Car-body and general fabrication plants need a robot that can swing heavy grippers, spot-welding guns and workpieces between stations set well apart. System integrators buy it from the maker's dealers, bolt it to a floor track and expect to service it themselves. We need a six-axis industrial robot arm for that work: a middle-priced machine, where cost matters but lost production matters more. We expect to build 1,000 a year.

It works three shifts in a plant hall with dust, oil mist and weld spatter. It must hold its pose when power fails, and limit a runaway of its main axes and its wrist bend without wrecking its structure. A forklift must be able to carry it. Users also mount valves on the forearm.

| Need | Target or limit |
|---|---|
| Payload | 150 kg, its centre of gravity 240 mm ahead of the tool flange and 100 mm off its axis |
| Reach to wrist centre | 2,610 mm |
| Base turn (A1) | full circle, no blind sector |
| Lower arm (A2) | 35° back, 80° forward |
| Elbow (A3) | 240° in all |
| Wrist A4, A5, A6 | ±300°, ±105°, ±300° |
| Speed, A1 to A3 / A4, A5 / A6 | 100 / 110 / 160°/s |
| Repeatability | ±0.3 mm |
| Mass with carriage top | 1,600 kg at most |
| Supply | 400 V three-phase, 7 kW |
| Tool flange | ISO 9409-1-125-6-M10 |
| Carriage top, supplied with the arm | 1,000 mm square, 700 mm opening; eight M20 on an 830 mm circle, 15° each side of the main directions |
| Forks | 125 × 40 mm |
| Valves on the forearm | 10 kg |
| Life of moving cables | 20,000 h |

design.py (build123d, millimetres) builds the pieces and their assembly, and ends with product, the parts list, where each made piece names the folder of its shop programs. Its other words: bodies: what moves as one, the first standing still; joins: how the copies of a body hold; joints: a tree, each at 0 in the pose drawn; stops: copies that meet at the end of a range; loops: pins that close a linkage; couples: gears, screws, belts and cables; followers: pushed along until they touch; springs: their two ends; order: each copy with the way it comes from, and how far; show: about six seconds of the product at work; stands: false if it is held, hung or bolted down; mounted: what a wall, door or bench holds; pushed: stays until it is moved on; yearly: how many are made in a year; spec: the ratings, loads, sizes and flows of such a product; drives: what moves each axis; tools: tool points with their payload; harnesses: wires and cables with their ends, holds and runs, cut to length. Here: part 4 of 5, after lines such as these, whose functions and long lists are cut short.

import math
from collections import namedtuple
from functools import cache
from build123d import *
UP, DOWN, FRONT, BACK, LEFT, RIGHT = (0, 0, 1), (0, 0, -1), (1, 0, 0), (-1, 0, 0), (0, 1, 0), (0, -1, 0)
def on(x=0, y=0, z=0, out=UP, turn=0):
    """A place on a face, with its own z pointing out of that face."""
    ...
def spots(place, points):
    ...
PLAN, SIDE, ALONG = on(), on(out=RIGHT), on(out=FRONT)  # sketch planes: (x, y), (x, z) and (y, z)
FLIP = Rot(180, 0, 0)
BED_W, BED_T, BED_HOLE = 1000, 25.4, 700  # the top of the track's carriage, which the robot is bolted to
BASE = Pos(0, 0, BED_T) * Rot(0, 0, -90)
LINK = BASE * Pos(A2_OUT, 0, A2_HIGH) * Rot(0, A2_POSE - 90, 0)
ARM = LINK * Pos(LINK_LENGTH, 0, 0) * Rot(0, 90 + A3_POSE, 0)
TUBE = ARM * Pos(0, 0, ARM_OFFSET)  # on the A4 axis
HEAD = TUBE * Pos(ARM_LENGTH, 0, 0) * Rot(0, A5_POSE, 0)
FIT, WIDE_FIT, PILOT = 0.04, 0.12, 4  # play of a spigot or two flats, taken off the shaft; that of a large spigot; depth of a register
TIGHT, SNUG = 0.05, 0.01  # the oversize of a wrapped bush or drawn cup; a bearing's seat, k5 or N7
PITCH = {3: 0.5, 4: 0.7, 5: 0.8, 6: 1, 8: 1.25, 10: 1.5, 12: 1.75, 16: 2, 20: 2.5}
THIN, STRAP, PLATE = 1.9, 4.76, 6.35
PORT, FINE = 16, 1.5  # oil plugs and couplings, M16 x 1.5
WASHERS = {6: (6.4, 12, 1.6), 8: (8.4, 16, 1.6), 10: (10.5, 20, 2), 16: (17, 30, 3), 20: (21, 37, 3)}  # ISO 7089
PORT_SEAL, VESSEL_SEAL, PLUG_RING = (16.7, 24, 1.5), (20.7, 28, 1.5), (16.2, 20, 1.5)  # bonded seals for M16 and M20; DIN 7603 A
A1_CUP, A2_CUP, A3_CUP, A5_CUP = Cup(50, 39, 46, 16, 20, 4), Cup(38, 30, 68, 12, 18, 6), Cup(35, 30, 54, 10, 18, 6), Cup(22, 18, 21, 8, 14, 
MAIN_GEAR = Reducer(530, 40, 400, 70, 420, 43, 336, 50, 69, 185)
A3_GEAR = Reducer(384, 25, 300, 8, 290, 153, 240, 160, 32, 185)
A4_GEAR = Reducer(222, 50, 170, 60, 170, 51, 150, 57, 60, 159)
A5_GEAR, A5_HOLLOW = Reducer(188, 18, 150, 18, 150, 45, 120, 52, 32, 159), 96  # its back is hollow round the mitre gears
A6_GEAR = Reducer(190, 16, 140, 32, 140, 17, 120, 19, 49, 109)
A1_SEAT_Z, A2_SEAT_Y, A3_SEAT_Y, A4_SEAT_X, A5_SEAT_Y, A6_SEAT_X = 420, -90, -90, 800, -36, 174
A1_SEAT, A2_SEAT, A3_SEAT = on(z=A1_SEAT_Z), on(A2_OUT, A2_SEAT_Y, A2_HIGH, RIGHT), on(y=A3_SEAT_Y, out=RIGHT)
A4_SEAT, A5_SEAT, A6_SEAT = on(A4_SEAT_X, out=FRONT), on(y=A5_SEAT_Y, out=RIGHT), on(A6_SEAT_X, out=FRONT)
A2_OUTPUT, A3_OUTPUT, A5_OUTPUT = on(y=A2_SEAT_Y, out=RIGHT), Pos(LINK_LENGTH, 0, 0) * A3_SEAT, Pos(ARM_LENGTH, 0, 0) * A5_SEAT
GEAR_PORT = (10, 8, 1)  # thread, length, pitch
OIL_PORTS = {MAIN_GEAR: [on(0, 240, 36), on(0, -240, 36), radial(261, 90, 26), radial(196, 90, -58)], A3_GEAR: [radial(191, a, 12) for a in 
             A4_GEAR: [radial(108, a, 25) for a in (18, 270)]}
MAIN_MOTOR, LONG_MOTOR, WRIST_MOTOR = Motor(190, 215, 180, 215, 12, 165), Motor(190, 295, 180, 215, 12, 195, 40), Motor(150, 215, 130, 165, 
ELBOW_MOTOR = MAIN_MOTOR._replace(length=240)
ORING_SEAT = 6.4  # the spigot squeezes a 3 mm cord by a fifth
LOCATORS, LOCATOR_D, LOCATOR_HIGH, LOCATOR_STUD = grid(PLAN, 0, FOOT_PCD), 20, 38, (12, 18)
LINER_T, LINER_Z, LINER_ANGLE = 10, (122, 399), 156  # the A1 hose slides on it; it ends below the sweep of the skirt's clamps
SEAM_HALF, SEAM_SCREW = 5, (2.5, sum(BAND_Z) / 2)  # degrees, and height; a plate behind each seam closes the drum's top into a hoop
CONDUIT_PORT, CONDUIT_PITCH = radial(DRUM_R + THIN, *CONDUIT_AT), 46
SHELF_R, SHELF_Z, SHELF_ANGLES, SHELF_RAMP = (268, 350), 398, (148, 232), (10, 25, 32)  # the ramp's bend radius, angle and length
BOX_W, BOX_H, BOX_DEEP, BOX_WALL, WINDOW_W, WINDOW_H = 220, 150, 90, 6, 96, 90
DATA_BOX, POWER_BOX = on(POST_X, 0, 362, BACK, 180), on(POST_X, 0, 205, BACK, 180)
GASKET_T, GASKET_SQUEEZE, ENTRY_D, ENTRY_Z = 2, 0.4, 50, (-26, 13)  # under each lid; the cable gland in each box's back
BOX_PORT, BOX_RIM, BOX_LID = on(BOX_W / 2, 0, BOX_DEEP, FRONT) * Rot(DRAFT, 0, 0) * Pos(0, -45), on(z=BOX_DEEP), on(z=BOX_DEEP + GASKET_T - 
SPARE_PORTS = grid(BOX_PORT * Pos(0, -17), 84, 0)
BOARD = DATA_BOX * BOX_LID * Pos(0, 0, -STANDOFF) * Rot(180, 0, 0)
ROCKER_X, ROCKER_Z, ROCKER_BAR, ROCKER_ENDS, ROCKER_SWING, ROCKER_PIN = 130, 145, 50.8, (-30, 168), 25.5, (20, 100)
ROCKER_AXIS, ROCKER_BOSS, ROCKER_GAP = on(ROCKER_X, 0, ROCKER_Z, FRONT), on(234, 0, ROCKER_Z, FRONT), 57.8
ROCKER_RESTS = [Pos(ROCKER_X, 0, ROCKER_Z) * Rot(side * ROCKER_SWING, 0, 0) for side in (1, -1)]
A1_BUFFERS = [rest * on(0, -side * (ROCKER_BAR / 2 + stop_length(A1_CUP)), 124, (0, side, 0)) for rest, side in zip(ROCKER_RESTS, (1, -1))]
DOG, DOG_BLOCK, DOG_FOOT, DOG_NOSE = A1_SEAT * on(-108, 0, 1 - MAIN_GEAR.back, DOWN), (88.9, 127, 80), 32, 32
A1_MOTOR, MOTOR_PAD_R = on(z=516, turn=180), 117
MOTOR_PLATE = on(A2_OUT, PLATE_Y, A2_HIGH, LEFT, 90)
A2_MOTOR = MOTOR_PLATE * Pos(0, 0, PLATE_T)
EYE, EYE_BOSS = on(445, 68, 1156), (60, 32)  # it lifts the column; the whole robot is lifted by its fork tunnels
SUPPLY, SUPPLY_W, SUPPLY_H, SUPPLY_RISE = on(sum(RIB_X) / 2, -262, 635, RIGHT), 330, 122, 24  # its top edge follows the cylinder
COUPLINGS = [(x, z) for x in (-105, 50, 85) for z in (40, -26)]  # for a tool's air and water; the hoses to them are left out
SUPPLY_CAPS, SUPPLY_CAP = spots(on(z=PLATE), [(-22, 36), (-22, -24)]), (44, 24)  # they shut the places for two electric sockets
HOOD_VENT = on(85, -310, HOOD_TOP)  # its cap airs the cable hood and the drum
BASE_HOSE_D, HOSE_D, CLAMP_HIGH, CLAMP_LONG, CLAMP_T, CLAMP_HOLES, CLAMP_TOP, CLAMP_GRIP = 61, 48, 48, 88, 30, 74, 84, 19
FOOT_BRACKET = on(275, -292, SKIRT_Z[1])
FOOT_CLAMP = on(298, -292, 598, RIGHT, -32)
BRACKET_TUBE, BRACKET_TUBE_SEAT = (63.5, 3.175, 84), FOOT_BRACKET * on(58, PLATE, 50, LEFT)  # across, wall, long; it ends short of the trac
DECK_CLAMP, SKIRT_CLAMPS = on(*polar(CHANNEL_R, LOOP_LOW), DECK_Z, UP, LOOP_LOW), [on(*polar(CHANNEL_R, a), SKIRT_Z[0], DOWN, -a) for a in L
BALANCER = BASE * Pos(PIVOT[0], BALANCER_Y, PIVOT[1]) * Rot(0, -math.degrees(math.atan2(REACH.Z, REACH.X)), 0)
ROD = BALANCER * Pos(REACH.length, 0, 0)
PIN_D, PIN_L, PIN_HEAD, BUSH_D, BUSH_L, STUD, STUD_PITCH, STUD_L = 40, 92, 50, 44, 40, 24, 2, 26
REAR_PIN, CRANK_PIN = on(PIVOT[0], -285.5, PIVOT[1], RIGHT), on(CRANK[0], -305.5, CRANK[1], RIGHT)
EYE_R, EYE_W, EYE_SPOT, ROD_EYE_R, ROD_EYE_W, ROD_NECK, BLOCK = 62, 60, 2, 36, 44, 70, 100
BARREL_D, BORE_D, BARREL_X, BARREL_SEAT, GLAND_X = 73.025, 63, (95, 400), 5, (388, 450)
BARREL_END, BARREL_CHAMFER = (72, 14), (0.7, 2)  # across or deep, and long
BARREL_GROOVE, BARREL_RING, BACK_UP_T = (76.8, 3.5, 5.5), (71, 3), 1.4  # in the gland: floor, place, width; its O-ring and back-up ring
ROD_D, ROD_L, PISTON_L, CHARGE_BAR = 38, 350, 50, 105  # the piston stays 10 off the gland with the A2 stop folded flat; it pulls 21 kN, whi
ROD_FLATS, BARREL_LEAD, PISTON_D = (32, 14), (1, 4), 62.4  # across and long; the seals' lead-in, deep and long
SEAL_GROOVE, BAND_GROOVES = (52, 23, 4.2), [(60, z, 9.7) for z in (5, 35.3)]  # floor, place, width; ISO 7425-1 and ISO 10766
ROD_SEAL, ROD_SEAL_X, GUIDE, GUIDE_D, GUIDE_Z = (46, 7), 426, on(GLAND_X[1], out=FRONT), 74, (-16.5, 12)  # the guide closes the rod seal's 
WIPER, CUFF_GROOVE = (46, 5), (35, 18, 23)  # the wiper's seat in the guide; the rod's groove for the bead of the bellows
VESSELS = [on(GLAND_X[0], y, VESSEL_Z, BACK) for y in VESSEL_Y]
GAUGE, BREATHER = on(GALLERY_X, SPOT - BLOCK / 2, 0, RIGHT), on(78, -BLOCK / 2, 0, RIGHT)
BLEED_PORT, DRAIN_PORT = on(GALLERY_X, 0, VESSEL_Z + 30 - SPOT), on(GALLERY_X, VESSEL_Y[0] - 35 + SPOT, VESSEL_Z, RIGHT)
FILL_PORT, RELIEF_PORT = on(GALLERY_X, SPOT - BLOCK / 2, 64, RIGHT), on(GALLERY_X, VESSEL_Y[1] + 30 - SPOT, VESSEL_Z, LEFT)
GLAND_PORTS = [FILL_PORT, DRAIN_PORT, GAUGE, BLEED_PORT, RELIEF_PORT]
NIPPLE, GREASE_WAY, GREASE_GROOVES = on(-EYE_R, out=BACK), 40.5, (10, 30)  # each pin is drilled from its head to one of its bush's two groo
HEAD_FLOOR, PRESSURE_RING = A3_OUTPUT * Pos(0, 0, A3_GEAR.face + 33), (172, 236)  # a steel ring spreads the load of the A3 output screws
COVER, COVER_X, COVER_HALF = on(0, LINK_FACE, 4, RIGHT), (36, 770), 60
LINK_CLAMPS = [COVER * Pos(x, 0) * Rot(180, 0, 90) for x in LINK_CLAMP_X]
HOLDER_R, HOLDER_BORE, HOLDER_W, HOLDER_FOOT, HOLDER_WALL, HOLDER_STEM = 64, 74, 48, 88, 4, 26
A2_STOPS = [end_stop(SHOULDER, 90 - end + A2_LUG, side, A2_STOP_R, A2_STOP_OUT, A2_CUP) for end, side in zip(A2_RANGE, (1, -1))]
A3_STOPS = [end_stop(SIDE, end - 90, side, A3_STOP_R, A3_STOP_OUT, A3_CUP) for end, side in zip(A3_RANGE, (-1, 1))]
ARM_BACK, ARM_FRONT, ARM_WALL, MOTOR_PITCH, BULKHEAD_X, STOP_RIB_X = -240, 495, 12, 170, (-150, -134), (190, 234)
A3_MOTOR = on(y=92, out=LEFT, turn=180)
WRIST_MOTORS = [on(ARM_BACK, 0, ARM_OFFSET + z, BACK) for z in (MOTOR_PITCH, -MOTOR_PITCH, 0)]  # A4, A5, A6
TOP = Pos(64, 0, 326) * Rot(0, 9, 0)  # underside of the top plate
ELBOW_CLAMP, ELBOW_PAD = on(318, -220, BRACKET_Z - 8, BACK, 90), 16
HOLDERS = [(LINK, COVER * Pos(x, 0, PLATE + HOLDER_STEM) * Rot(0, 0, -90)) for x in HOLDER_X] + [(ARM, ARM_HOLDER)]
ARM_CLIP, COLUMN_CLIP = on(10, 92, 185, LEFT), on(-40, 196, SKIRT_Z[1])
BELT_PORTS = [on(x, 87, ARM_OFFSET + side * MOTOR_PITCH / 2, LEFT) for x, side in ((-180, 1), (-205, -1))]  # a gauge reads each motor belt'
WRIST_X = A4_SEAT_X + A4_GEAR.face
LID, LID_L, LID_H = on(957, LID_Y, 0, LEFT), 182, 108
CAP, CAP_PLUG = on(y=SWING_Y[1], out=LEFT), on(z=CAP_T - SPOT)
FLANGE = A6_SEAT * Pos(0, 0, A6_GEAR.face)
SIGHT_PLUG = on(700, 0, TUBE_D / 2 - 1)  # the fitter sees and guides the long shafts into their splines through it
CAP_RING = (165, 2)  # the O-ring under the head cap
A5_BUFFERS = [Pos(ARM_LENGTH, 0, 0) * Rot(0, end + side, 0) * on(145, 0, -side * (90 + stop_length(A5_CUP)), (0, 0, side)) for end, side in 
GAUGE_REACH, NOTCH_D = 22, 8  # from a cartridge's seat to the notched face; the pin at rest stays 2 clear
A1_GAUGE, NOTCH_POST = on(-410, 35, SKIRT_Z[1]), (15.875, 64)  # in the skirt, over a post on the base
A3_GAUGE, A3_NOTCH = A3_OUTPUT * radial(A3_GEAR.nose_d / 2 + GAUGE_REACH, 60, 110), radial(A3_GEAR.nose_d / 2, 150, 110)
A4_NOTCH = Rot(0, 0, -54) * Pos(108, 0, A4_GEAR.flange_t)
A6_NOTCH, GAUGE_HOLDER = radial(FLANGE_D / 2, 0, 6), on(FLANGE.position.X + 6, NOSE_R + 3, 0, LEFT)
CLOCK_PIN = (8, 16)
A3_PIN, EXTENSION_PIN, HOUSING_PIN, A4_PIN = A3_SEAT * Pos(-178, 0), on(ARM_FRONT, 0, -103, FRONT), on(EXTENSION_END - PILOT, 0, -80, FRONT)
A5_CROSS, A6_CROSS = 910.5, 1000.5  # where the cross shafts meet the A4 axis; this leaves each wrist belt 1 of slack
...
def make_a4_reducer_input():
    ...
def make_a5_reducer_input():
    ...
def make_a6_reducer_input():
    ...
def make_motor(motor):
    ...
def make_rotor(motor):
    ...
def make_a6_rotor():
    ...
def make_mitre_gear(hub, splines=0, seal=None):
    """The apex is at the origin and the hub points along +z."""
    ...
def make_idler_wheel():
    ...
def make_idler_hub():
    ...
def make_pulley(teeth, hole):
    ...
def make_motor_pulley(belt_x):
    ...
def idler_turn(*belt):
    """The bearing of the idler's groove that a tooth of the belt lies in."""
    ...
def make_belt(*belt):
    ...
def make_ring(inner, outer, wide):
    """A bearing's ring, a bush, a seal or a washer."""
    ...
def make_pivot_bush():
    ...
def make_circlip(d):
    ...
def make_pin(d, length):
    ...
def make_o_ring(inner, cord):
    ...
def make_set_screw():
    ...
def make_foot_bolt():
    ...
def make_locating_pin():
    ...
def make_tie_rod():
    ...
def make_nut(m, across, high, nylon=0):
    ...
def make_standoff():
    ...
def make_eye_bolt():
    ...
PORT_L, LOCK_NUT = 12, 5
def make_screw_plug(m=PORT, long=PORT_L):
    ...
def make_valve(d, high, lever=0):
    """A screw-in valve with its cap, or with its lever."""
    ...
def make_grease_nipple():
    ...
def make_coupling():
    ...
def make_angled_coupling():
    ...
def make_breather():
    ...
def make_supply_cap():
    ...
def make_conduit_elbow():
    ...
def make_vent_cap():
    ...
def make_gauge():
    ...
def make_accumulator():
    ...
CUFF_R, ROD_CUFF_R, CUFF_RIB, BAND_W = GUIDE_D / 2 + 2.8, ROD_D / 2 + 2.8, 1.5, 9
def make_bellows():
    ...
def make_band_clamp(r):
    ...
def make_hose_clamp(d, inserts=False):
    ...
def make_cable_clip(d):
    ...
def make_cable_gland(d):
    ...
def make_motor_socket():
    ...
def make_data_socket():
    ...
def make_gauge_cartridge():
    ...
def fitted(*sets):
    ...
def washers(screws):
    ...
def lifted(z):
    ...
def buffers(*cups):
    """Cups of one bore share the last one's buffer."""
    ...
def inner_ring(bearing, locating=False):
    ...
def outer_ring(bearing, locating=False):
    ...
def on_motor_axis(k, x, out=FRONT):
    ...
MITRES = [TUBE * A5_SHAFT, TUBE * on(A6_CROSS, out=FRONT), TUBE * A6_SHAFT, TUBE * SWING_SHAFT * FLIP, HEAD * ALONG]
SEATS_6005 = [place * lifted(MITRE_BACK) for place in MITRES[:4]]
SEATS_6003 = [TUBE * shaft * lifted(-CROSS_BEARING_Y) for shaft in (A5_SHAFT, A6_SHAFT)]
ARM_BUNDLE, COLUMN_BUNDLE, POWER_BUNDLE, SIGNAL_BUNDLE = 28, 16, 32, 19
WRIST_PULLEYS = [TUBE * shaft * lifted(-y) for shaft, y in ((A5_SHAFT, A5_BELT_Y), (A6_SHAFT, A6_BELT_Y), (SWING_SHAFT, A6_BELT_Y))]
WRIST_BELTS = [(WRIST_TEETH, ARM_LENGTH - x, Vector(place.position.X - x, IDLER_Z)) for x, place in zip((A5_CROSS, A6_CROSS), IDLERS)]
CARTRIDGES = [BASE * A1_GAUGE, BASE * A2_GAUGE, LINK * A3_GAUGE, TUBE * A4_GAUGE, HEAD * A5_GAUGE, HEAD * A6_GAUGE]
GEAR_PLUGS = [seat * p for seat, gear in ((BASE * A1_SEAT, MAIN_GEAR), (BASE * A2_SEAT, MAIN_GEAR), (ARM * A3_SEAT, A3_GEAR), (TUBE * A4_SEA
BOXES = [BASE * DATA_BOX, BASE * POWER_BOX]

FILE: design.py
CUP_SEATS = {A1_CUP: [BASE * p for p in A1_BUFFERS], A2_CUP: [BASE * stop.seat for stop in A2_STOPS], A3_CUP: [ARM * stop.seat for stop in A3_STOPS], A5_CUP: [TUBE * p for p in A5_BUFFERS]}
OIL_PLUGS = [TUBE * LID * lifted(STRAP), HEAD * CAP * CAP_PLUG]
BALANCER_PINS = [BASE * REAR_PIN, LINK * CRANK_PIN]

if __name__ == "__main__":
    main_case, main_input = make_reducer_case(MAIN_GEAR, A1_CASE, A1_SEAT), make_main_reducer_input()
    main_output = make_reducer_output(MAIN_GEAR, (A1_OUT, A1_SEAT), (DOG_SET, A1_SEAT), through=(A2_LINK, A2_OUTPUT))
    wrist_motor, wrist_rotor = make_motor(WRIST_MOTOR), make_rotor(WRIST_MOTOR)
    band, connector_box, pin, holder, stem = make_drum_band(), make_connector_box(), make_balancer_pin(), make_hose_holder(), make_holder_stem()
    clamp, plug, coupling, accumulator = make_hose_clamp(HOSE_D, True), make_screw_plug(), make_coupling(), make_accumulator()
    mitre, wrist_pulley = make_mitre_gear(B6005[0]), make_pulley(WRIST_TEETH, SHAFT_D)
    assembly = Compound(children=[
        BASE * make_base_frame(),  # Base frame-1
        BASE * lifted(-BED_T) * make_mounting_plate(),  # Mounting plate-1
        *[BASE * p * make_locating_pin() for p in LOCATORS],  # Locating pin
        *[BASE * p * make_ring(*WASHERS[20]) for p in FOOT_BOLTS.places],  # Foot washer
        *[BASE * p * lifted(WASHERS[20][2]) * make_foot_bolt() for p in FOOT_BOLTS.places],  # Foot bolt
        BASE * make_left_drum_cover(),  # Left drum cover-1
        BASE * make_right_drum_cover(),  # Right drum cover-1
        *[BASE * Rot(0, 0, a) * band for a in (0, 180)],  # Drum band
        *[BASE * Rot(0, 0, a) * make_drum_liner() for a in (0, -LINER_ANGLE)],  # Drum liner
        *[BASE * Rot(0, 0, a - SEAM_HALF) * make_seam_plate() for a in (0, 180)],  # Seam plate
        *fitted(SEAM_SET),  # Seam screw
        BASE * lifted(SHELF_Z) * make_hose_shelf(),  # Hose shelf-1
        *fitted(SHELF_SET),  # Hose shelf screw
        *fitted(DRUM_SET),  # Drum screw
        BASE * CONDUIT_PORT * make_conduit_elbow(),  # Conduit elbow-1
        *fitted(CONDUIT_SET),  # Conduit elbow screw
        *[BASE * p * on(z=-THIN, out=DOWN) * make_nut(4, 7, 3.2) for p in mouths(CONDUIT_SET)],  # Conduit elbow nut
        *[BASE * p * connector_box for p in (DATA_BOX, POWER_BOX)],  # Connector box
        *fitted(BOX_SET),  # Box screw
        BASE * DATA_BOX * BOX_LID * make_data_box_lid(),  # Data box lid-1
        BASE * POWER_BOX * BOX_LID * make_power_box_lid(),  # Power box lid-1
        *fitted(BOX_LID_SET),  # Box lid screw
        BASE * BOARD * make_resolver_board(),  # Resolver board-1
        *[BASE * p * make_standoff() for p in mouths(BOARD_SET)],  # Standoff
        *fitted(BOARD_SET),  # Board screw
        BASE * POWER_BOX * BOX_LID * lifted(PLATE) * make_motor_socket(),  # Motor socket-1
        *fitted(INSERT_SET),  # Socket screw
        *[BASE * p * FLIP * make_ring(*EARTH_WASHER) for p in FRAME_EARTH_SET.places + LID_EARTH_SET.places],  # Earth washer
        *fitted(FRAME_EARTH_SET),  # Frame earth screw
        *fitted(LID_EARTH_SET),  # Lid earth screw
        BASE * DATA_BOX * BOX_PORT * make_data_socket(),  # Data socket-1
        *[p * make_screw_plug(20) for p in [BOXES[1] * BOX_PORT] + [place * p for place in BOXES for p in SPARE_PORTS] + [ARM * p for p in BELT_PORTS]],  # Blanking plug
        *[p * BOX_RIM * make_lid_gasket() for p in BOXES],  # Lid gasket
        BOXES[0] * make_cable_gland(SIGNAL_BUNDLE),  # Signal cable gland-1
        BOXES[1] * make_cable_gland(POWER_BUNDLE),  # Power cable gland-1
        *[p * lifted(BOX_WALL) * make_nut(ENTRY_D, 60, LOCK_NUT) for p in BOXES],  # Gland nut
        BASE * ROCKER_RESTS[0] * make_stop_rocker(),  # Stop rocker-1
        BASE * ROCKER_AXIS * make_pin(ROCKER_PIN[0] + SNUG, ROCKER_PIN[1]),  # Rocker pin-1
        *[BASE * ROCKER_AXIS * side * lifted(-ROCKER_GAP / 2) * make_ring(*WASHERS[20]) for side in (PLAN, FLIP)],  # Rocker washer
        *[p * make_a1_crush_cup() for p in CUP_SEATS[A1_CUP]],  # A1 crush cup
        *buffers(A1_CUP),  # A1 buffer
        BASE * DOG * make_stop_dog(),  # Stop dog-1
        *fitted(DOG_SET),  # Stop dog screw
        BASE * A1_GAUGE * lifted(-GAUGE_REACH) * make_notch_post(),  # Notch post-1
        *[p * make_screw_plug(*GEAR_PORT[:2]) for p in GEAR_PLUGS],  # Gear oil plug
        *[BASE * seat * main_case for seat in (A1_SEAT, A2_SEAT)],  # Main reducer case
        *[place * main_output for place in (BASE * A1_SEAT, LINK * A2_OUTPUT)],  # Main reducer output
        *[BASE * seat * Rot(0, 0, a) * main_input for seat, a in ((A1_SEAT, 180), (A2_SEAT, -90))],  # Main reducer input
        *fitted(A1_CASE),  # A1 case screw
        BASE * make_rotating_column(),  # Rotating column-1
        *fitted(A1_OUT),  # A1 output screw
        *washers(A1_OUT),  # A1 output washer
        BASE * A1_MOTOR * make_motor(MAIN_MOTOR),  # Main motor-1
        BASE * A1_MOTOR * make_rotor(MAIN_MOTOR),  # Main rotor-1
        *fitted(A1_MOTOR_SET),  # A1 motor screw
        *fitted(A2_CASE),  # A2 case screw
        BASE * MOTOR_PLATE * make_motor_plate(),  # Motor plate-1
        *fitted(PLATE_SET),  # Motor plate screw
        BASE * A2_MOTOR * make_motor(LONG_MOTOR),  # A2 motor-1
        BASE * A2_MOTOR * make_rotor(LONG_MOTOR),  # A2 rotor-1
        *fitted(A2_MOTOR_SET),  # A2 motor screw
        *[place * lifted(-(ORING_SEAT + PILOT) / 2) * make_o_ring(174, 3) for place in (BASE * A2_MOTOR, ARM * A3_MOTOR)],  # Motor O-ring

        BASE * EYE * make_eye_bolt(),  # Lifting eye-1
        BASE * HOOD_VENT * make_vent_cap(),  # Vent cap-1
        BASE * SUPPLY * make_supply_plate(),  # Supply plate-1
        *fitted(SUPPLY_SET),  # Supply plate screw
        BASE * SUPPLY * Pos(*COUPLINGS[0], PLATE) * make_angled_coupling(),  # Angled coupling-1
        *[p * coupling for p in spots(BASE * SUPPLY * lifted(PLATE), COUPLINGS[1:])],  # Coupling
        *[p * FLIP * make_nut(PORT, 22, LOCK_NUT) for p in spots(BASE * SUPPLY, COUPLINGS)],  # Coupling nut
        *[BASE * SUPPLY * p * make_supply_cap() for p in SUPPLY_CAPS],  # Supply cap
        BASE * FOOT_BRACKET * make_clamp_bracket(),  # Clamp bracket-1
        BASE * BRACKET_TUBE_SEAT * make_bracket_tube(),  # Bracket tube-1
        *fitted(FOOT_BRACKET_SET),  # Clamp bracket screw
        BASE * FOOT_CLAMP * make_hose_clamp(HOSE_D),  # Column hose clamp-1
        *[BASE * p * make_hose_clamp(BASE_HOSE_D) for p in (DECK_CLAMP, *SKIRT_CLAMPS)],  # Base hose clamp
        *[LINK * p * clamp for p in LINK_CLAMPS],  # Hose clamp
        *fitted(DECK_CLAMP_SET),  # Deck clamp screw
        *fitted(SKIRT_CLAMP_SET),  # Skirt clamp screw
        *fitted(FOOT_CLAMP_SET),  # Column clamp screw
        *fitted(LINK_CLAMP_SET),  # Link clamp screw
        ARM * ELBOW_CLAMP * clamp,  # Elbow hose clamp-1
        *fitted(ELBOW_CLAMP_SET),  # Elbow clamp screw
        BASE * COLUMN_CLIP * make_cable_clip(COLUMN_BUNDLE),  # Column cable clip-1
        ARM * ARM_CLIP * make_cable_clip(ARM_BUNDLE),  # Arm cable clip-1
        *fitted(COLUMN_CLIP_SET),  # Column clip screw
        *fitted(ARM_CLIP_SET),  # Arm clip screw
        *[p * make_a2_crush_cup() for p in CUP_SEATS[A2_CUP]],  # A2 crush cup
        *[p * make_a3_crush_cup() for p in CUP_SEATS[A3_CUP]],  # A3 crush cup
        *buffers(A2_CUP, A3_CUP),  # Stop buffer
        BALANCER * make_cylinder_eye(),  # Cylinder eye-1
        BALANCER * on(BARREL_X[0], out=FRONT) * make_barrel(),  # Barrel-1
        BALANCER * make_gland_block(),  # Gland block-1
        BALANCER * on(GLAND_X[0] + BARREL_GROOVE[1] + BACK_UP_T + BARREL_RING[1] / 2, out=FRONT) * make_o_ring(*BARREL_RING),  # Barrel O-ring-1
        BALANCER * on(GLAND_X[0] + BARREL_GROOVE[1], out=FRONT) * make_ring(BARREL_END[0], BARREL_GROOVE[0], BACK_UP_T),  # Back-up ring-1
        BALANCER * GUIDE * lifted(WIPER_Z) * make_ring(ROD_D - 2 * SEAL_GRIP, WIPER[0] + SEAL_GRIP, WIPER[1]),  # Rod wiper-1
        *[BALANCER * p * make_ring(*PORT_SEAL) for p in GLAND_PORTS],  # Port seal
        *[BALANCER * p * make_ring(*VESSEL_SEAL) for p in VESSELS],  # Accumulator seal
        BALANCER * on(ROD_SEAL_X + 0.5, out=FRONT) * make_ring(ROD_D - 1.4, *ROD_SEAL),  # Rod seal-1
        BALANCER * GUIDE * make_rod_guide(),  # Rod guide-1
        *fitted(GUIDE_SET),  # Rod guide screw
        BALANCER * FILL_PORT * lifted(PORT_SEAL[2]) * make_valve(26, 62),  # Filling valve-1
        BALANCER * DRAIN_PORT * lifted(PORT_SEAL[2]) * make_valve(18, 30, 48),  # Drain valve-1
        BALANCER * BLEED_PORT * lifted(PORT_SEAL[2]) * make_valve(16, 26),  # Bleed valve-1
        BALANCER * RELIEF_PORT * lifted(PORT_SEAL[2]) * make_valve(20, 40),  # Relief valve-1
        *[p * make_grease_nipple() for p in [BALANCER * NIPPLE] + BALANCER_PINS],  # Grease nipple
        *[BALANCER * p * lifted(TIE_ROD_L - TIE_SET.length) * make_tie_rod() for p in TIE_SET.places],  # Tie rod
        *[BALANCER * p * make_nut(12, 18, 10.8) for p in TIE_SET.places],  # Tie nut
        *[BALANCER * p * lifted(VESSEL_SEAL[2]) * accumulator for p in VESSELS],  # Accumulator
        BALANCER * BREATHER * make_breather(),  # Breather-1
        BALANCER * GAUGE * lifted(PORT_SEAL[2]) * make_gauge(),  # Pressure gauge-1
        BALANCER * make_accumulator_guard(),  # Accumulator guard-1
        *fitted(STRAP_SET),  # Accumulator guard screw
        BALANCER * GUIDE * make_bellows(),  # Bellows-1
        BALANCER * GUIDE * lifted(2) * make_band_clamp(CUFF_R),  # Bellows clamp-1
        ROD * on(-ROD_NECK - ROD_FLATS[1] - CUFF_RIB, out=BACK) * make_band_clamp(ROD_CUFF_R),  # Cuff clamp-1
        ROD * on(-ROD_NECK, out=BACK) * make_piston_rod(),  # Piston rod-1
        ROD * on(-ROD_NECK - ROD_L, out=BACK) * make_piston(),  # Piston-1
        ROD * on(-ROD_NECK - ROD_L - SEAL_GROOVE[1] - 0.1, out=BACK) * make_ring(SEAL_GROOVE[0] - 1.2, BORE_D + 0.2, SEAL_GROOVE[2] - 0.2),  # Piston seal-1
        *[ROD * on(-ROD_NECK - ROD_L - z - 0.1, out=BACK) * make_ring(floor, BORE_D - FIT, wide - 0.2) for floor, z, wide in BAND_GROOVES],  # Guide band
        ROD * make_rod_eye(),  # Rod eye-1
        *[frame * SIDE * lifted(-BUSH_L / 2) * make_pivot_bush() for frame in (BALANCER, ROD)],  # Pivot bush
        *[p * pin for p in BALANCER_PINS],  # Balancer pin
        *[p * make_ring(*PLUG_RING) for p in OIL_PLUGS],  # Plug ring
        *[p * lifted(PLUG_RING[2]) * plug for p in OIL_PLUGS],  # Oil plug
        TUBE * SIGHT_PLUG * plug,  # Sight plug-1
        LINK * make_link_arm(),  # Link arm-1
        *fitted(A2_LINK),  # A2 output screw
        LINK * COVER * make_link_cover(),  # Link cover-1
        *fitted(COVER_SET),  # Link cover screw
        *[frame * p * HOLDER_SEAT * holder for frame, p in HOLDERS],  # Hose holder
        *[frame * p * lifted(-HOLDER_STEM) * stem for frame, p in HOLDERS[:2]],  # Holder stem
        *[frame * p * lifted(HOLDER_WALL) * make_ring(*WIDE_WASHER) for frame, p in HOLDERS],  # Holder washer
        *[frame * p * lifted(HOLDER_WALL + WIDE_WASHER[2]) * make_nut(10, 16, 8.4, 3) for frame, p in HOLDERS],  # Holder nut
        *fitted(LINK_HOLDER_SET),  # Link holder screw
        *fitted(ARM_HOLDER_SET),  # Arm holder screw
        ARM * A3_SEAT * make_reducer_case(A3_GEAR, A3_CASE, A3_SEAT, A3_NOTCH, A3_PIN),  # A3 reducer case-1
        LINK * A3_OUTPUT * make_reducer_output(A3_GEAR, (A3_LINK, A3_OUTPUT)),  # A3 reducer output-1
        ARM * A3_SEAT * Rot(0, 0, 180) * make_a3_reducer_input(),  # A3 reducer input-1
        *fitted(A3_CASE),  # A3 case screw
        *fitted(A3_LINK),  # A3 output screw
        LINK * HEAD_FLOOR * make_pressure_ring(),  # Pressure ring-1
        *[p * make_pin(*CLOCK_PIN) for p in (ARM * A3_PIN, TUBE * EXTENSION_PIN, TUBE * HOUSING_PIN, TUBE * A4_PIN)],  # Clocking pin
        ARM * A3_MOTOR * make_motor(ELBOW_MOTOR),  # A3 motor-1
        ARM * A3_MOTOR * make_rotor(ELBOW_MOTOR),  # A3 rotor-1
        ARM * make_forearm(),  # Forearm-1
        *fitted(A3_MOTOR_SET),  # A3 motor screw
        *[ARM * p * wrist_motor for p in WRIST_MOTORS[:2]],  # Wrist motor
        *[ARM * p * wrist_rotor for p in WRIST_MOTORS[:2]],  # Wrist rotor
        ARM * WRIST_MOTORS[2] * wrist_motor,  # A6 motor-1
        ARM * WRIST_MOTORS[2] * make_a6_rotor(),  # A6 rotor-1
        *fitted(HUB_CLAMP_SET),  # Hub clamp screw
        *fitted(WRIST_MOTOR_SET),  # Wrist motor screw
        ARM * make_upper_motor_guard(),  # Upper motor guard-1
        ARM * make_lower_motor_guard(),  # Lower motor guard-1
        ARM * make_guard_bow(),  # Guard bow-1
        *fitted(GUARD_SET),  # Motor guard screw
        *fitted(BOW_SET),  # Bow screw
        ARM * TOP * make_top_plate(),  # Top plate-1
        ARM * ARM_POST * make_plate_spacer(),  # Plate spacer-1
        *fitted(TOP_REAR_SET),  # Top plate screw
        *fitted(TOP_FRONT_SET),  # Spacer screw
        ARM * make_hose_bracket(),  # Hose bracket-1
        *fitted(BRACKET_SET),  # Hose bracket screw
        TUBE * on(OUTER_X[0], out=FRONT) * make_a4_drive_tube(),  # A4 drive tube-1
        TUBE * on(MIDDLE_X[0], out=FRONT) * make_a5_drive_tube(),  # A5 drive tube-1
        TUBE * on(INNER_X[0], out=FRONT) * make_a6_drive_shaft(),  # A6 drive shaft-1
        TUBE * on(END_X[A4_END], out=FRONT) * make_a4_spline_end(),  # A4 spline end-1
        TUBE * on(END_X[A5_END], out=FRONT) * make_a5_spline_end(),  # A5 spline end-1
        TUBE * on(END_X[A6_END], out=FRONT) * make_a6_spline_end(),  # A6 spline end-1
        TUBE * on(A5_STEADY_X, out=FRONT) * inner_ring(B2420, True),  # Bearing 2420 inner-1
        TUBE * on(A5_STEADY_X, out=FRONT) * outer_ring(B2420, True),  # Bearing 2420 outer-1
        TUBE * on(A6_STEADY_X, out=FRONT) * inner_ring(B6703, True),  # Bearing 6703 inner-1
        TUBE * on(A6_STEADY_X, out=FRONT) * outer_ring(B6703, True),  # Bearing 6703 outer-1
        TUBE * on(R20_X, out=FRONT) * inner_ring(R20, True),  # Bearing R20 inner-1
        TUBE * on(R20_X, out=FRONT) * outer_ring(R20, True),  # Bearing R20 outer-1
        *[p * lifted(PULLEY_W - CLIP_END) * make_circlip(SHAFT_D) for p in WRIST_PULLEYS],  # Pulley circlip
        *[TUBE * p * make_circlip(MIDDLE_D) for p in (on(A5_BELT_X, out=BACK), on(R20_X + R20[3], out=FRONT))],  # Tube circlip
        TUBE * on(R20_X, out=BACK) * make_circlip(R20[2]),  # Bore circlip-1
        TUBE * on(BULKHEAD_X[0] + B6810[3], out=FRONT) * make_circlip(B6810[0]),  # Hub circlip-1
        ARM * RETAINER * make_bearing_retainer(),  # Bearing retainer-1
        *fitted(RETAINER_SET),  # Retainer screw
        *[TUBE * on(A4_BELT_X, out=FRONT) * p * make_set_screw() for p in SET_SCREWS],  # Pulley set screw
        TUBE * SWING_SHAFT * lifted(PULLEY_W - CLIP_END - A5_BELT_Y) * make_circlip(A5_GEAR.input_d),  # Input circlip-1
        *[on_motor_axis(k, HUB_END_X) * make_shaft_end_plate() for k in (0, 1)],  # Shaft end plate
        *fitted(A4_PULLEY_SET),  # A4 pulley screw
        *fitted(A5_PULLEY_SET),  # A5 pulley screw
        on_motor_axis(0, A4_BELT_X) * make_motor_pulley(A4_BELT_X),  # A4 motor pulley-1
        on_motor_axis(1, A5_BELT_X) * make_motor_pulley(A5_BELT_X),  # A5 motor pulley-1
        TUBE * on(A4_BELT_X, out=FRONT) * make_pulley(ARM_TEETH, OUTER_D),  # A4 tube pulley-1
        TUBE * on(A5_BELT_X, out=FRONT) * make_pulley(ARM_TEETH, MIDDLE_D - FIT),  # A5 tube pulley-1
        *[TUBE * on(x, out=FRONT, turn=a) * make_belt(ARM_TEETH, MOTOR_PITCH) for x, a in ((A4_BELT_X, 90), (A5_BELT_X, -90))],  # Motor belt
        TUBE * on(BULKHEAD_X[0], out=FRONT) * inner_ring(B6810),  # Bearing 6810 inner-1
        TUBE * on(BULKHEAD_X[0], out=FRONT) * outer_ring(B6810),  # Bearing 6810 outer-1
        TUBE * on(WRIST_X, out=FRONT) * inner_ring(B6910, True),  # Bearing 6910 inner-1
        TUBE * on(WRIST_X, out=FRONT) * outer_ring(B6910, True),  # Bearing 6910 outer-1
        *[p * inner_ring(B6005) for p in SEATS_6005],  # Bearing 6005 inner
        *[p * outer_ring(B6005) for p in SEATS_6005],  # Bearing 6005 outer
        *[p * inner_ring(B6003) for p in SEATS_6003],  # Bearing 6003 inner
        *[p * outer_ring(B6003) for p in SEATS_6003],  # Bearing 6003 outer
        *[TUBE * shaft * lifted(SLEEVE_Z[1] - SEAL[2]) * make_ring(SEAL[0] - SEAL_GRIP, SEAL[1] + SEAL_GRIP, SEAL[2]) for shaft in (A5_SHAFT, A6_SHAFT)],  # Shaft seal
        TUBE * make_arm_extension(),  # Arm extension-1
        *fitted(EXTENSION_SET),  # Extension screw
        *washers(EXTENSION_SET),  # Extension washer
        TUBE * make_wrist_housing(),  # Wrist housing-1
        *fitted(HOUSING_SET),  # Wrist housing screw
        *washers(HOUSING_SET),  # Wrist housing washer
        TUBE * A4_SEAT * make_reducer_case(A4_GEAR, A4_CASE, A4_SEAT, A4_NOTCH, A4_PIN),  # A4 reducer case-1
        TUBE * A4_SEAT * make_reducer_output(A4_GEAR, through=(A4_WRIST, A4_SEAT)),  # A4 reducer output-1
        TUBE * A4_SEAT * make_a4_reducer_input(),  # A4 reducer input-1
        *fitted(A4_CASE),  # A4 case screw
        *fitted(A4_WRIST),  # A4 output screw
        TUBE * make_wrist_body(),  # Wrist body-1
        TUBE * A6_SHAFT * make_bearing_sleeve(),  # Bearing sleeve-1
        *fitted(SLEEVE_SET),  # Bearing sleeve screw
        TUBE * make_belt_cover(),  # Belt cover-1
        *fitted(SIDE_COVER_SET),  # Belt cover screw
        TUBE * LID * make_gear_lid(),  # Gear lid-1
        *fitted(LID_SET),  # Gear lid screw
        TUBE * on(A5_CROSS, out=BACK) * make_mitre_gear(B6910[0], A5_SPLINE, TUBE_SEAL),  # A5 tube mitre gear-1
        TUBE * on(A5_CROSS - MITRE_TOE, out=FRONT) * make_ring(TUBE_SEAL[0] - SEAL_GRIP, TUBE_SEAL[1] + SEAL_GRIP, TUBE_SEAL[2]),  # A6 shaft seal-1
        MITRES[1] * make_mitre_gear(B6005[0], A6_SPLINE),  # A6 shaft mitre gear-1
        *[p * mitre for p in MITRES[:1] + MITRES[2:]],  # Mitre gear
        TUBE * A5_SHAFT * lifted(MITRE_TOE) * make_a5_cross_shaft(),  # A5 cross shaft-1
        TUBE * A6_SHAFT * lifted(MITRE_TOE) * make_a6_cross_shaft(),  # A6 cross shaft-1
        TUBE * SWING_SHAFT * lifted(-MITRE_END) * make_swing_shaft(),  # Swing shaft-1
        *[p * wrist_pulley for p in WRIST_PULLEYS],  # Wrist pulley
        TUBE * SWING_SHAFT * lifted(-A5_BELT_Y) * make_pulley(WRIST_TEETH, A5_GEAR.input_d),  # A5 input pulley-1
        TUBE * on(A5_CROSS, A5_BELT_Y, 0, RIGHT) * make_belt(*WRIST_BELTS[0]),  # A5 wrist belt-1
        TUBE * on(A6_CROSS, A6_BELT_Y, 0, RIGHT) * make_belt(*WRIST_BELTS[1]),  # A6 wrist belt-1
        *[TUBE * p * make_idler_hub() for p in IDLERS],  # Idler hub
        *[TUBE * on(*p.position, RIGHT, idler_turn(*belt)) * make_idler_wheel() for p, belt in zip(IDLERS, WRIST_BELTS)],  # Idler wheel
        TUBE * mouths(A6_IDLER_SET)[0] * make_ring(8.4, 20, A5_BELT_Y - A6_BELT_Y),  # Idler spacer-1
        *fitted(A5_IDLER_SET),  # A5 idler screw
        *fitted(A6_IDLER_SET),  # A6 idler screw
        TUBE * SWING_SHAFT * lifted(PULLEY_W - A5_BELT_Y - NEEDLE_SEAT) * make_ring(NEEDLES[0] + FIT, NEEDLES[1] + TIGHT, NEEDLES[2]),  # Needle bearing-1
        TUBE * SWING_SHAFT * lifted(PULLEY_W - A5_BELT_Y - SWING_SEAL[2]) * make_ring(SWING_SEAL[0] - SEAL_GRIP, SWING_SEAL[1] + SEAL_GRIP, SWING_SEAL[2]),  # Swing shaft seal-1
        HEAD * A5_SEAT * make_reducer_case(A5_GEAR, A5_CASE, A5_SEAT),  # A5 reducer case-1
        TUBE * A5_OUTPUT * make_reducer_output(A5_GEAR, (A5_WRIST, A5_OUTPUT)),  # A5 reducer output-1
        TUBE * SWING_SHAFT * lifted(-A5_SEAT_Y) * make_a5_reducer_input(),  # A5 reducer input-1
        *fitted(A5_CASE),  # A5 case screw
        *fitted(A5_WRIST),  # A5 output screw
        *washers(A5_WRIST),  # A5 output washer
        *[p * make_a5_crush_cup() for p in CUP_SEATS[A5_CUP]],  # A5 crush cup
        *buffers(A5_CUP),  # A5 buffer
        HEAD * make_swing_head(),  # Swing head-1
        HEAD * CAP * make_head_cap(),  # Head cap-1
        *fitted(CAP_SET),  # Head cap screw
        HEAD * CAP * lifted(-0.375 * CAP_RING[1]) * make_o_ring(*CAP_RING),  # Cap O-ring-1
        *[p * make_gauge_cartridge() for p in CARTRIDGES],  # Gauge cartridge
        HEAD * GAUGE_HOLDER * make_gauge_holder(),  # Gauge holder-1
        *fitted(GAUGE_HOLDER_SET),  # Gauge holder screw
        HEAD * A6_SEAT * make_reducer_case(A6_GEAR, A6_CASE, A6_SEAT),  # A6 reducer case-1
        HEAD * A6_SEAT * make_reducer_output(A6_GEAR, (A6_FLANGE, A6_SEAT)),  # A6 reducer output-1
        HEAD * A6_SEAT * make_a6_reducer_input(),  # A6 reducer input-1
        *fitted(A6_CASE),  # A6 case screw
        HEAD * FLANGE * make_tool_flange(),  # Tool flange-1
        *fitted(A6_FLANGE),  # Tool flange screw
    ])


# ---------------------------------------------------------------- product

def at(frame, *point):
    return [round(v, 3) for v in (frame * Pos(*point or (0, 0, 0))).position]


def way(frame, direction=UP):
    return [round(v, 6) for v in ((frame * Pos(*direction)).position - frame.position).normalized()]


def copies(name, first, last=None):
    return [f"{name}-{k}" for k in (range(first, last + 1) if last else range(1, first + 1))]


def thread(m, depth, place=PLAN, male=False, pitch=None):
    return {"male": male, "d": m, "pitch": pitch or PITCH[m], "from": at(place), "to": at(place, 0, 0, -depth)}


def tapped(screws, origin):
    return [thread(screws.m, thread_depth(screws), p) for p in mouths(screws, origin)]


def made(name, material, finish, **more):
    return {name: {"folder": name.lower().replace(" ", "_"), "material": material, "finish": finish, **more}}


def bought(what, grams, finish="steel", material="steel", **more):
    return {"bought": what, "material": material, "finish": finish, "grams": grams, **more}

def reducer(name, size, gear, rated, tilting, kilograms, finish, threads=()):
    what = f"cycloidal reducer {size}, ratio {gear.ratio}, rated {rated} N m, with seals and main bearing for a tilting moment of {tilting} kN m, oil filled"
    case, output, shaft = (bought(what, kg * 1000, look) for kg, look in zip(kilograms, (finish, DARK, "steel")))
    ports = [thread(GEAR_PORT[0], GEAR_PORT[1] + 2, port, pitch=GEAR_PORT[2]) for port in OIL_PORTS.get(gear, [])]
    return {f"{name} reducer case": {**case, "threads": ports}, f"{name} reducer output": {**output, "threads": list(threads)}, f"{name} reducer input": shaft}


def motor(name, what, kilograms, **rotor):
    return {f"{name} motor": bought(what, kilograms * 750, BLACK), f"{name} rotor": bought(what, kilograms * 250, **rotor)}


def bearing(number, what=None, grams=0):
    return {f"Bearing {number} {ring}": bought(what, grams / 2) if what else {"bought": f"BEARING {number}"} for ring in ("inner", "outer")}


# Every screw, stud end and balancer pin is set with thread lock; those of the reducers and the stop dog are of class 12.9, and their washers hardened
SCREWS = {
    "base": {"Drum screw": DRUM_SET, "Box screw": BOX_SET, "Box lid screw": BOX_LID_SET, "Board screw": BOARD_SET, "Socket screw": INSERT_SET, "A1 case screw": A1_CASE,
             "Deck clamp screw": DECK_CLAMP_SET, "Frame earth screw": FRAME_EARTH_SET, "Lid earth screw": LID_EARTH_SET, "Seam screw": SEAM_SET, "Hose shelf screw": SHELF_SET,
             "Conduit elbow screw": CONDUIT_SET},
    "column": {"A1 output screw": A1_OUT, "A1 motor screw": A1_MOTOR_SET, "A2 case screw": A2_CASE, "Motor plate screw": PLATE_SET, "A2 motor screw": A2_MOTOR_SET,
               "Supply plate screw": SUPPLY_SET, "Clamp bracket screw": FOOT_BRACKET_SET, "Skirt clamp screw": SKIRT_CLAMP_SET, "Column clamp screw": FOOT_CLAMP_SET,
               "Column clip screw": COLUMN_CLIP_SET, "Stop dog screw": DOG_SET},
    "balancer": {"Accumulator guard screw": STRAP_SET, "Rod guide screw": GUIDE_SET},
    "link arm": {"A2 output screw": A2_LINK, "A3 output screw": A3_LINK, "Link cover screw": COVER_SET, "Link clamp screw": LINK_CLAMP_SET, "Link holder screw": LINK_HOLDER_SET},
    "forearm": {"A3 case screw": A3_CASE, "A3 motor screw": A3_MOTOR_SET, "Wrist motor screw": WRIST_MOTOR_SET, "Motor guard screw": GUARD_SET, "Bow screw": BOW_SET,
                "Top plate screw": TOP_REAR_SET, "Spacer screw": TOP_FRONT_SET, "Hose bracket screw": BRACKET_SET, "Elbow clamp screw": ELBOW_CLAMP_SET,
                "Arm holder screw": ARM_HOLDER_SET, "Arm clip screw": ARM_CLIP_SET, "Retainer screw": RETAINER_SET, "Extension screw": EXTENSION_SET,
                "Wrist housing screw": HOUSING_SET, "A4 case screw": A4_CASE},
    "wrist": {"A4 output screw": A4_WRIST, "A5 output screw": A5_WRIST, "Belt cover screw": SIDE_COVER_SET, "Gear lid screw": LID_SET, "Bearing sleeve screw": SLEEVE_SET,
              "A5 idler screw": A5_IDLER_SET, "A6 idler screw": A6_IDLER_SET},
    "swing head": {"A5 case screw": A5_CASE, "Head cap screw": CAP_SET, "A6 case screw": A6_CASE, "Gauge holder screw": GAUGE_HOLDER_SET},
    "flange": {"Tool flange screw": A6_FLANGE},
    "A4 rotor": {"A4 pulley screw": A4_PULLEY_SET}, "A5 rotor": {"A5 pulley screw": A5_PULLEY_SET}, "A6 rotor": {"Hub clamp screw": HUB_CLAMP_SET},
}
SETS = {name: screws for sets in SCREWS.values() for name, screws in sets.items()}
PAINTED = ("A3 output screw", "A3 case screw", "Extension screw", "A4 case screw", "Belt cover screw", "Head cap screw", "Gauge holder screw")  # with the arm
BODIES = {
    "base": ["Base frame-1"],
    "column": ["Rotating column-1", "Main reducer output-1", "Main reducer case-2", "Main motor-1", "Motor plate-1", "A2 motor-1", "Motor O-ring-1", "Lifting eye-1", "Vent cap-1",
               "Supply plate-1", "Angled coupling-1", *copies("Coupling", 5), *copies("Coupling nut", 6), *copies("Supply cap", 2),
               "Clamp bracket-1", "Bracket tube-1", "Column hose clamp-1", *copies("Base hose clamp", 2, 3), "Column cable clip-1",
               *copies("A2 crush cup", 2), *copies("Stop buffer", 2), *copies("A1 output washer", 18), "Balancer pin-1", "Grease nipple-2",
               "Stop dog-1", *copies("Gauge cartridge", 2), *copies("Gear oil plug", 5, 8)],
    "stop rocker": ["Stop rocker-1"],
    "A1 rotor": ["Main rotor-1", "Main reducer input-1"],
    "A2 rotor": ["A2 rotor-1", "Main reducer input-2"],
    "balancer": ["Cylinder eye-1", "Barrel-1", "Gland block-1", "Barrel O-ring-1", "Rod seal-1", *copies("Accumulator", 2), "Pressure gauge-1", "Accumulator guard-1", "Bellows-1",
                 "Pivot bush-1", "Breather-1", *copies("Tie rod", 4), *copies("Tie nut", 4), "Rod guide-1", "Bellows clamp-1", "Grease nipple-1",
                 "Filling valve-1", "Drain valve-1", "Bleed valve-1", "Relief valve-1", "Back-up ring-1", "Rod wiper-1", *copies("Port seal", 5), *copies("Accumulator seal", 2)],
    "balancer rod": ["Piston rod-1", "Piston-1", "Piston seal-1", *copies("Guide band", 2), "Rod eye-1", "Pivot bush-2", "Cuff clamp-1"],
    "link arm": ["Link arm-1", "Main reducer output-2", "A3 reducer output-1", "Link cover-1", *copies("Hose holder", 2), *copies("Holder stem", 2), *copies("Holder nut", 2),
                 *copies("Holder washer", 2), *copies("Hose clamp", 2), "Balancer pin-2", "Grease nipple-3", "Pressure ring-1", "Gauge cartridge-3"],
    "forearm": ["Forearm-1", "A3 reducer case-1", "A3 motor-1", "Motor O-ring-2", *copies("Wrist motor", 2), "Upper motor guard-1", "Lower motor guard-1", "Guard bow-1",
                "Top plate-1", "Plate spacer-1", "Hose bracket-1", "Hose holder-3", "Holder washer-3", "Holder nut-3", "Elbow hose clamp-1", "Arm cable clip-1", *copies("Stop buffer", 3, 4),
                *copies("A3 crush cup", 2), "A6 motor-1", "Bearing retainer-1",
                *copies("Motor belt", 2), "Bearing 6810 outer-1", "Arm extension-1", "Wrist housing-1", "A4 reducer case-1", "Sight plug-1", *copies("Gear oil plug", 9, 12),
                *copies("Blanking plug", 6, 7), *copies("Clocking pin", 4), *copies("Extension washer", 20), *copies("Wrist housing washer", 16)],
    "A3 rotor": ["A3 rotor-1", "A3 reducer input-1"],
    "A4 rotor": ["Wrist rotor-1", "A4 motor pulley-1", "Shaft end plate-1"],
    "A4 tube": ["A4 drive tube-1", "A4 spline end-1", "A4 tube pulley-1", "A4 reducer input-1", "Bearing 6810 inner-1", "Bearing R20 outer-1", "Bearing 2420 outer-1",
                "Bore circlip-1", "Hub circlip-1", *copies("Pulley set screw", 2)],
    "wrist": ["Wrist body-1", "A4 reducer output-1", "A5 reducer output-1", "Bearing sleeve-1", "Belt cover-1", "Gear lid-1", "Bearing 6910 outer-1", *copies("Bearing 6005 outer", 3),
              *copies("Bearing 6003 outer", 2), *copies("Shaft seal", 2), "A5 wrist belt-1", "A6 wrist belt-1", *copies("Idler hub", 2), "Idler spacer-1",
              "Oil plug-1", "Gauge cartridge-4", *copies("A5 output washer", 12), *copies("A5 crush cup", 2), *copies("A5 buffer", 2), "Plug ring-1"],
    "A5 idler": ["Idler wheel-1"], "A6 idler": ["Idler wheel-2"],
    "A5 rotor": ["Wrist rotor-2", "A5 motor pulley-1", "Shaft end plate-2"],
    "A5 tube": ["A5 drive tube-1", "A5 spline end-1", "A5 tube pulley-1", "A5 tube mitre gear-1", "Bearing 6910 inner-1", "Bearing R20 inner-1", "Bearing 2420 inner-1", "Bearing 6703 outer-1",
                *copies("Tube circlip", 2), "A6 shaft seal-1"],
    "A5 cross shaft": ["A5 cross shaft-1", "Mitre gear-1", "Wrist pulley-1", "Bearing 6005 inner-1", "Bearing 6003 inner-1", "Pulley circlip-1"],
    "A5 input": ["A5 reducer input-1", "A5 input pulley-1", "Needle bearing-1", "Swing shaft seal-1", "Input circlip-1"],
    "swing head": ["Swing head-1", "A5 reducer case-1", "A6 reducer case-1", "Head cap-1", "Cap O-ring-1", "Oil plug-2", "Plug ring-2", *copies("Gauge cartridge", 5, 6), "Gauge holder-1",
                   "Bearing 6005 outer-4"],
    "A6 rotor": ["A6 rotor-1", "A6 drive shaft-1", "A6 spline end-1", "A6 shaft mitre gear-1", "Bearing 6005 inner-2", "Bearing 6703 inner-1"],
    "A6 cross shaft": ["A6 cross shaft-1", "Mitre gear-2", "Wrist pulley-2", "Bearing 6005 inner-3", "Bearing 6003 inner-2", "Pulley circlip-2"],
    "swing shaft": ["Swing shaft-1", "Mitre gear-3", "Wrist pulley-3", "Bearing 6005 inner-4", "Pulley circlip-3"],
    "A6 input": ["A6 reducer input-1", "Mitre gear-4"],
    "flange": ["Tool flange-1", "A6 reducer output-1"],
}
# Each pressed bearing ring is shut in or thrust against its shoulder; those in aluminium also get retaining compound
PRESSED = {
    "Cylinder eye-1": ["Pivot bush-1"], "Rod eye-1": ["Pivot bush-2"], "Base frame-1": ["Rocker pin-1"], "Rod guide-1": ["Rod wiper-1"],
    **{f"{axis} crush cup-{k}": [f"{buffer} buffer-{first + k}"] for axis, buffer, first in (("A1", "A1", 0), ("A2", "Stop", 0), ("A3", "Stop", 2), ("A5", "A5", 0)) for k in (1, 2)},
    "Forearm-1": copies("Clocking pin", 2), "Arm extension-1": ["Clocking pin-3"], "Wrist housing-1": ["Clocking pin-4"],
    "A4 drive tube-1": ["A4 spline end-1"], "A5 drive tube-1": ["A5 spline end-1"], "A6 drive shaft-1": ["A6 spline end-1"],
    "A4 tube pulley-1": ["Bearing 6810 inner-1", "Bearing R20 outer-1"], "A5 tube mitre gear-1": ["Bearing 6910 inner-1", "A6 shaft seal-1"],
    "Wrist body-1": ["Bearing 6910 outer-1", *copies("Bearing 6005 outer", 2), "Bearing 6003 outer-1", "Shaft seal-1"],
    "Bearing sleeve-1": ["Bearing 6005 outer-3", "Bearing 6003 outer-2", "Shaft seal-2"], "Swing head-1": ["Bearing 6005 outer-4"],
    **{gear: [f"Bearing 6005 inner-{k}"] for k, gear in enumerate(("Mitre gear-1", "A6 shaft mitre gear-1", "Mitre gear-2", "Mitre gear-3"), 1)},
    "A5 cross shaft-1": ["Bearing 6003 inner-1"], "A6 cross shaft-1": ["Bearing 6003 inner-2"], "A5 reducer input-1": ["Needle bearing-1", "Swing shaft seal-1"],
}
# Flats carry the torque of these hubs and circlips, set screws or bearings keep them on; retaining compound fills their play
BONDED = {
    "A4 drive tube-1": ["A4 tube pulley-1", "Bearing 2420 outer-1"], "A5 drive tube-1": ["A5 tube pulley-1", "Bearing R20 inner-1", "Bearing 6703 outer-1"],
    "A5 cross shaft-1": ["Mitre gear-1", "Wrist pulley-1"], "A6 cross shaft-1": ["Mitre gear-2", "Wrist pulley-2"], "Swing shaft-1": ["Mitre gear-3", "Wrist pulley-3"],
    "A5 reducer input-1": ["A5 input pulley-1"], "A6 reducer input-1": ["Mitre gear-4"],
}


def hinge(name, on_body, moves, place, limits=None, pose=0):
    return {"name": name, "type": "hinge", "on": on_body, "moves": moves, "at": at(place), "axis": way(place), **({"range": [v - pose for v in limits]} if limits else {})}


def shaft_joint(name, on_body, place):
    return hinge(name, on_body, name, place)


def geared(follows, drive, ratio, name, k=1):
    """The ratio is negative where the reducer's case is on the moving link."""
    return {"follows": follows, "drive": drive, "ratio": ratio, "between": [f"{name} reducer input-{k}", f"{name} reducer output-{k}"], "unit": True}


def put(names, frame, direction=UP, travel=150):
    return {"put": each(names), "from": way(frame, direction), "travel": travel}


def led(names, frame, *moves):
    """A step with several moves, from the place outward."""
    return {"put": each(names), "path": [[round(v, 4) for v in (frame * Pos(*move)).position - frame.position] for move in moves]}


def drive_in(name, first=1, last=None):
    screws = SETS[name]
    return put(copies(name, first, last or len(screws.places)), screws.frame * screws.places[first - 1], UP, screws.length + 20)


def group(name, first, *steps):
    return {"group": name, "steps": [{"put": each(first)}, *steps]}


def unit(name, k=1):
    return [f"{name} reducer {part}-{k}" for part in ("case", "output", "input")]


def servo(name, k=1):
    return [f"{name} motor-{k}", f"{name} rotor-{k}"]


def rings(number, k=1):
    return [f"Bearing {number} inner-{k}", f"Bearing {number} outer-{k}"]


def plug_up(first, last):
    return [put(f"Gear oil plug-{k}", GEAR_PLUGS[k - 1], UP, 30) for k in range(first, last + 1)]


def stop_in(axis, cup, buffer, first=1, *then):
    """Each cup gets its buffer and is screwed in."""
    return [step for k, seat in enumerate(CUP_SEATS[cup]) for step in (
        group(f"{axis} stop {k + 1}", f"{axis} crush cup-{k + 1}", put(f"{buffer}-{first + k}", seat, UP, 30)),
        led(f"@{axis} stop {k + 1}", PLAN, Plane(seat).z_dir * (cup.stud + 25), *then))]


def idler(k):
    return led([f"Idler hub-{k}", f"Idler wheel-{k}"], TUBE, (0, 0, -IDLER_Z), (0, -100, 0))


ORDER = [
    {"put": ["Mounting plate-1"]}, put(copies("Locating pin", 2), BASE), put("Base frame-1", BASE), put(copies("Foot washer", 8), BASE), put(copies("Foot bolt", 8), BASE),
    put("Base hose clamp-1", BASE, UP, 400), drive_in("Deck clamp screw"), put("Notch post-1", BASE), put("Hose shelf-1", BASE), drive_in("Hose shelf screw"),
    *stop_in("A1", A1_CUP, "A1 buffer", 1, (0, 0, 300)), put("Stop rocker-1", BASE, UP, 400),
    put(copies("Rocker washer", 2), BASE, UP, 400), put("Rocker pin-1", BASE, FRONT, 400),
    group("A1 reducer", unit("Main"), *plug_up(1, 4), put("Stop dog-1", BASE, DOWN), drive_in("Stop dog screw")), put("@A1 reducer", BASE, UP, 250), drive_in("A1 case screw"),
    group("column", "Rotating column-1", put(copies("Base hose clamp", 2, 3), BASE, DOWN), drive_in("Skirt clamp screw"), put(["Lifting eye-1", "Gauge cartridge-1"], BASE),
          put("Gauge cartridge-2", BASE, LEFT, 350)),
    put("@column", BASE), put(copies("A1 output washer", 18), BASE), drive_in("A1 output screw"), put(servo("Main"), BASE, UP, 700), drive_in("A1 motor screw"),
    group("A2 reducer", unit("Main", 2), *plug_up(5, 8)), put("@A2 reducer", BASE, RIGHT, 400), drive_in("A2 case screw"),
    *stop_in("A2", A2_CUP, "Stop buffer", 1, (-400, 0, 0)),
    group("piston", "Piston-1", put("Piston seal-1", ROD, BACK), {"put": copies("Guide band", 2), "in_place": "wound"}),
    group("rod eye", "Rod eye-1", put("Pivot bush-2", ROD, RIGHT)),
    group("gland", "Gland block-1", put("Rod seal-1", ROD, FRONT), put("Rod guide-1", ROD, FRONT), drive_in("Rod guide screw"), put("Rod wiper-1", ROD, FRONT),
          put("Back-up ring-1", ROD, BACK), put("Barrel O-ring-1", ROD, BACK), put("Piston rod-1", ROD, FRONT, 270), put("@piston", ROD, BACK),
          put(copies("Port seal", 3), ROD, RIGHT), put("Port seal-4", ROD), put("Port seal-5", ROD, LEFT), put(copies("Accumulator seal", 2), ROD, BACK),
          put("Bleed valve-1", ROD), put(["Filling valve-1", "Drain valve-1", "Pressure gauge-1"], ROD, RIGHT),
          put("Relief valve-1", ROD, LEFT), put(copies("Accumulator", 2), ROD, BACK)),
    group("balancer", "Cylinder eye-1", put(["Pivot bush-1", "Breather-1"], ROD, RIGHT), put("Grease nipple-1", ROD, BACK), put(copies("Tie rod", 4), ROD, FRONT),
          put("Barrel-1", ROD, FRONT), put("@gland", ROD, FRONT, 550), put(copies("Tie nut", 4), ROD, FRONT, 220),
          group("bellows", "Bellows-1", put("Bellows clamp-1", ROD, BACK)), put("@bellows", ROD, FRONT, 220), put("Cuff clamp-1", ROD, FRONT), put("@rod eye", ROD, FRONT),
          put("Accumulator guard-1", ROD, UP, 250), drive_in("Accumulator guard screw", 1, 1), drive_in("Accumulator guard screw", 2, 2)),
    put("@balancer", BASE, RIGHT, 500), put("Balancer pin-1", BASE, RIGHT, 200), put("Grease nipple-2", BASE, RIGHT),
    # the empty balancer's rod is pushed in while the link comes on, and is then drawn out into the crank's fork
    {**put("Link arm-1", BASE, RIGHT, 400), "aside": dict.fromkeys(BODIES["balancer rod"], [115 * v for v in way(ROD, BACK)])},
    drive_in("A2 output screw"), put("Balancer pin-2", BASE, RIGHT, 200), put("Grease nipple-3", BASE, RIGHT), put("Motor plate-1", BASE, LEFT, 250), drive_in("Motor plate screw"),
    put("Motor O-ring-1", BASE, LEFT, 250), put(servo("A2"), BASE, LEFT, 250), drive_in("A2 motor screw"),
    group("forearm", "Forearm-1", put("Clocking pin-1", ARM, RIGHT), put("Clocking pin-2", ARM, FRONT), put(unit("A3"), ARM, RIGHT, 250),
          drive_in("A3 case screw"), *plug_up(9, 10), *stop_in("A3", A3_CUP, "Stop buffer", 3, (-200, 0, 0))),
    put("@forearm", ARM, LEFT, 200), put("Pressure ring-1", ARM, RIGHT), drive_in("A3 output screw"), put("Gauge cartridge-3", CARTRIDGES[2], UP, 50),
    put("Motor O-ring-2", ARM, LEFT), put(servo("A3"), ARM, LEFT), drive_in("A3 motor screw"),
    group("swing head", "Swing head-1", put(rings(6005, 4), HEAD, RIGHT), put("Mitre gear-3", HEAD, RIGHT), led("Mitre gear-4", HEAD, (12, 0, 0), (0, -150, 0)),
          put(unit("A6"), HEAD, FRONT, 250), drive_in("A6 case screw"),
          put("Tool flange-1", HEAD, FRONT), drive_in("Tool flange screw"), put("Gauge holder-1", HEAD, LEFT), drive_in("Gauge holder screw"), put(copies("Gauge cartridge", 5, 6), HEAD, LEFT),
          put(unit("A5"), HEAD, RIGHT), drive_in("A5 case screw"), put("Needle bearing-1", HEAD, RIGHT), put("Swing shaft-1", HEAD, RIGHT, 250),
          put("Swing shaft seal-1", HEAD, RIGHT), put("Cap O-ring-1", HEAD, LEFT), put("Head cap-1", HEAD, LEFT), drive_in("Head cap screw"), put("Plug ring-2", HEAD, LEFT), put("Oil plug-2", HEAD, LEFT)),
    group("A6 cross drive", "Bearing sleeve-1", put(rings(6003, 2), TUBE, LEFT), put(rings(6005, 3), TUBE, LEFT), put("Mitre gear-2", TUBE, LEFT),
          put("A6 cross shaft-1", TUBE, RIGHT), put("Shaft seal-2", TUBE, RIGHT)),
    group("A5 tube gear", "A5 tube mitre gear-1", put(rings(6910), TUBE, BACK), put("A6 shaft seal-1", TUBE, FRONT)),
    group("wrist body", "Wrist body-1", put(rings(6005, 2), TUBE, BACK, 250), put("A6 shaft mitre gear-1", TUBE, BACK, 250), put("@A6 cross drive", TUBE, RIGHT), drive_in("Bearing sleeve screw"),
          put(rings(6003), TUBE, LEFT, 250), put(rings(6005), TUBE, LEFT, 250), put("Mitre gear-1", TUBE, LEFT, 250), put("@A5 tube gear", TUBE, BACK),
          put("A5 cross shaft-1", TUBE, RIGHT), put("Shaft seal-1", TUBE, RIGHT),
          put("Gear lid-1", TUBE, LEFT), drive_in("Gear lid screw"), put("Plug ring-1", TUBE, LEFT), put("Oil plug-1", TUBE, LEFT), put("Gauge cartridge-4", TUBE, FRONT, 50),
          *stop_in("A5", A5_CUP, "A5 buffer"),
          put("@swing head", TUBE, LEFT), put(copies("A5 output washer", 12), TUBE, RIGHT), drive_in("A5 output screw"),
          put(["Wrist pulley-1", "A5 input pulley-1"], TUBE, RIGHT), put(["Pulley circlip-1", "Input circlip-1"], TUBE, RIGHT), put("A5 wrist belt-1", TUBE, RIGHT), idler(1), drive_in("A5 idler screw"),
          put(copies("Wrist pulley", 2, 3), TUBE, RIGHT), put(copies("Pulley circlip", 2, 3), TUBE, RIGHT),
          put("A6 wrist belt-1", TUBE, RIGHT), put("Idler spacer-1", TUBE, RIGHT), idler(2), drive_in("A6 idler screw"),
          put("Belt cover-1", TUBE, RIGHT), drive_in("Belt cover screw")),
    group("wrist", "Arm extension-1", put("Clocking pin-3", TUBE, FRONT), put("Wrist housing-1", TUBE, FRONT), put(copies("Wrist housing washer", 16), TUBE, FRONT),
          drive_in("Wrist housing screw"), put("Clocking pin-4", TUBE, FRONT), put(unit("A4"), TUBE, FRONT), drive_in("A4 case screw"), *plug_up(11, 12),
          put("@wrist body", TUBE, FRONT), drive_in("A4 output screw"), put("Sight plug-1", TUBE)),
    # the extension swells ahead of its flange, so its screws are led in from the side and tightened with a torque wrench and a short bit
    put("@wrist", TUBE, FRONT, 50),
    *[led(copies(name, first, first + 9), TUBE, (34, 0, 0), (0, 0, out)) for name in ("Extension washer", "Extension screw") for first, out in ((1, 200), (11, -110))],
    put(["Upper motor guard-1", "Lower motor guard-1"], ARM, BACK, 300), put(copies("Motor guard screw", 4), ARM, BACK, 350),
    group("A4 tube", "A4 drive tube-1", put(rings(2420), TUBE, FRONT, 250), put("A4 spline end-1", TUBE, FRONT)),
    group("A5 tube", "A5 drive tube-1", put(rings(6703), TUBE, FRONT), put("A5 spline end-1", TUBE, FRONT), put("Tube circlip-2", TUBE, BACK), put(rings("R20"), TUBE, BACK)),
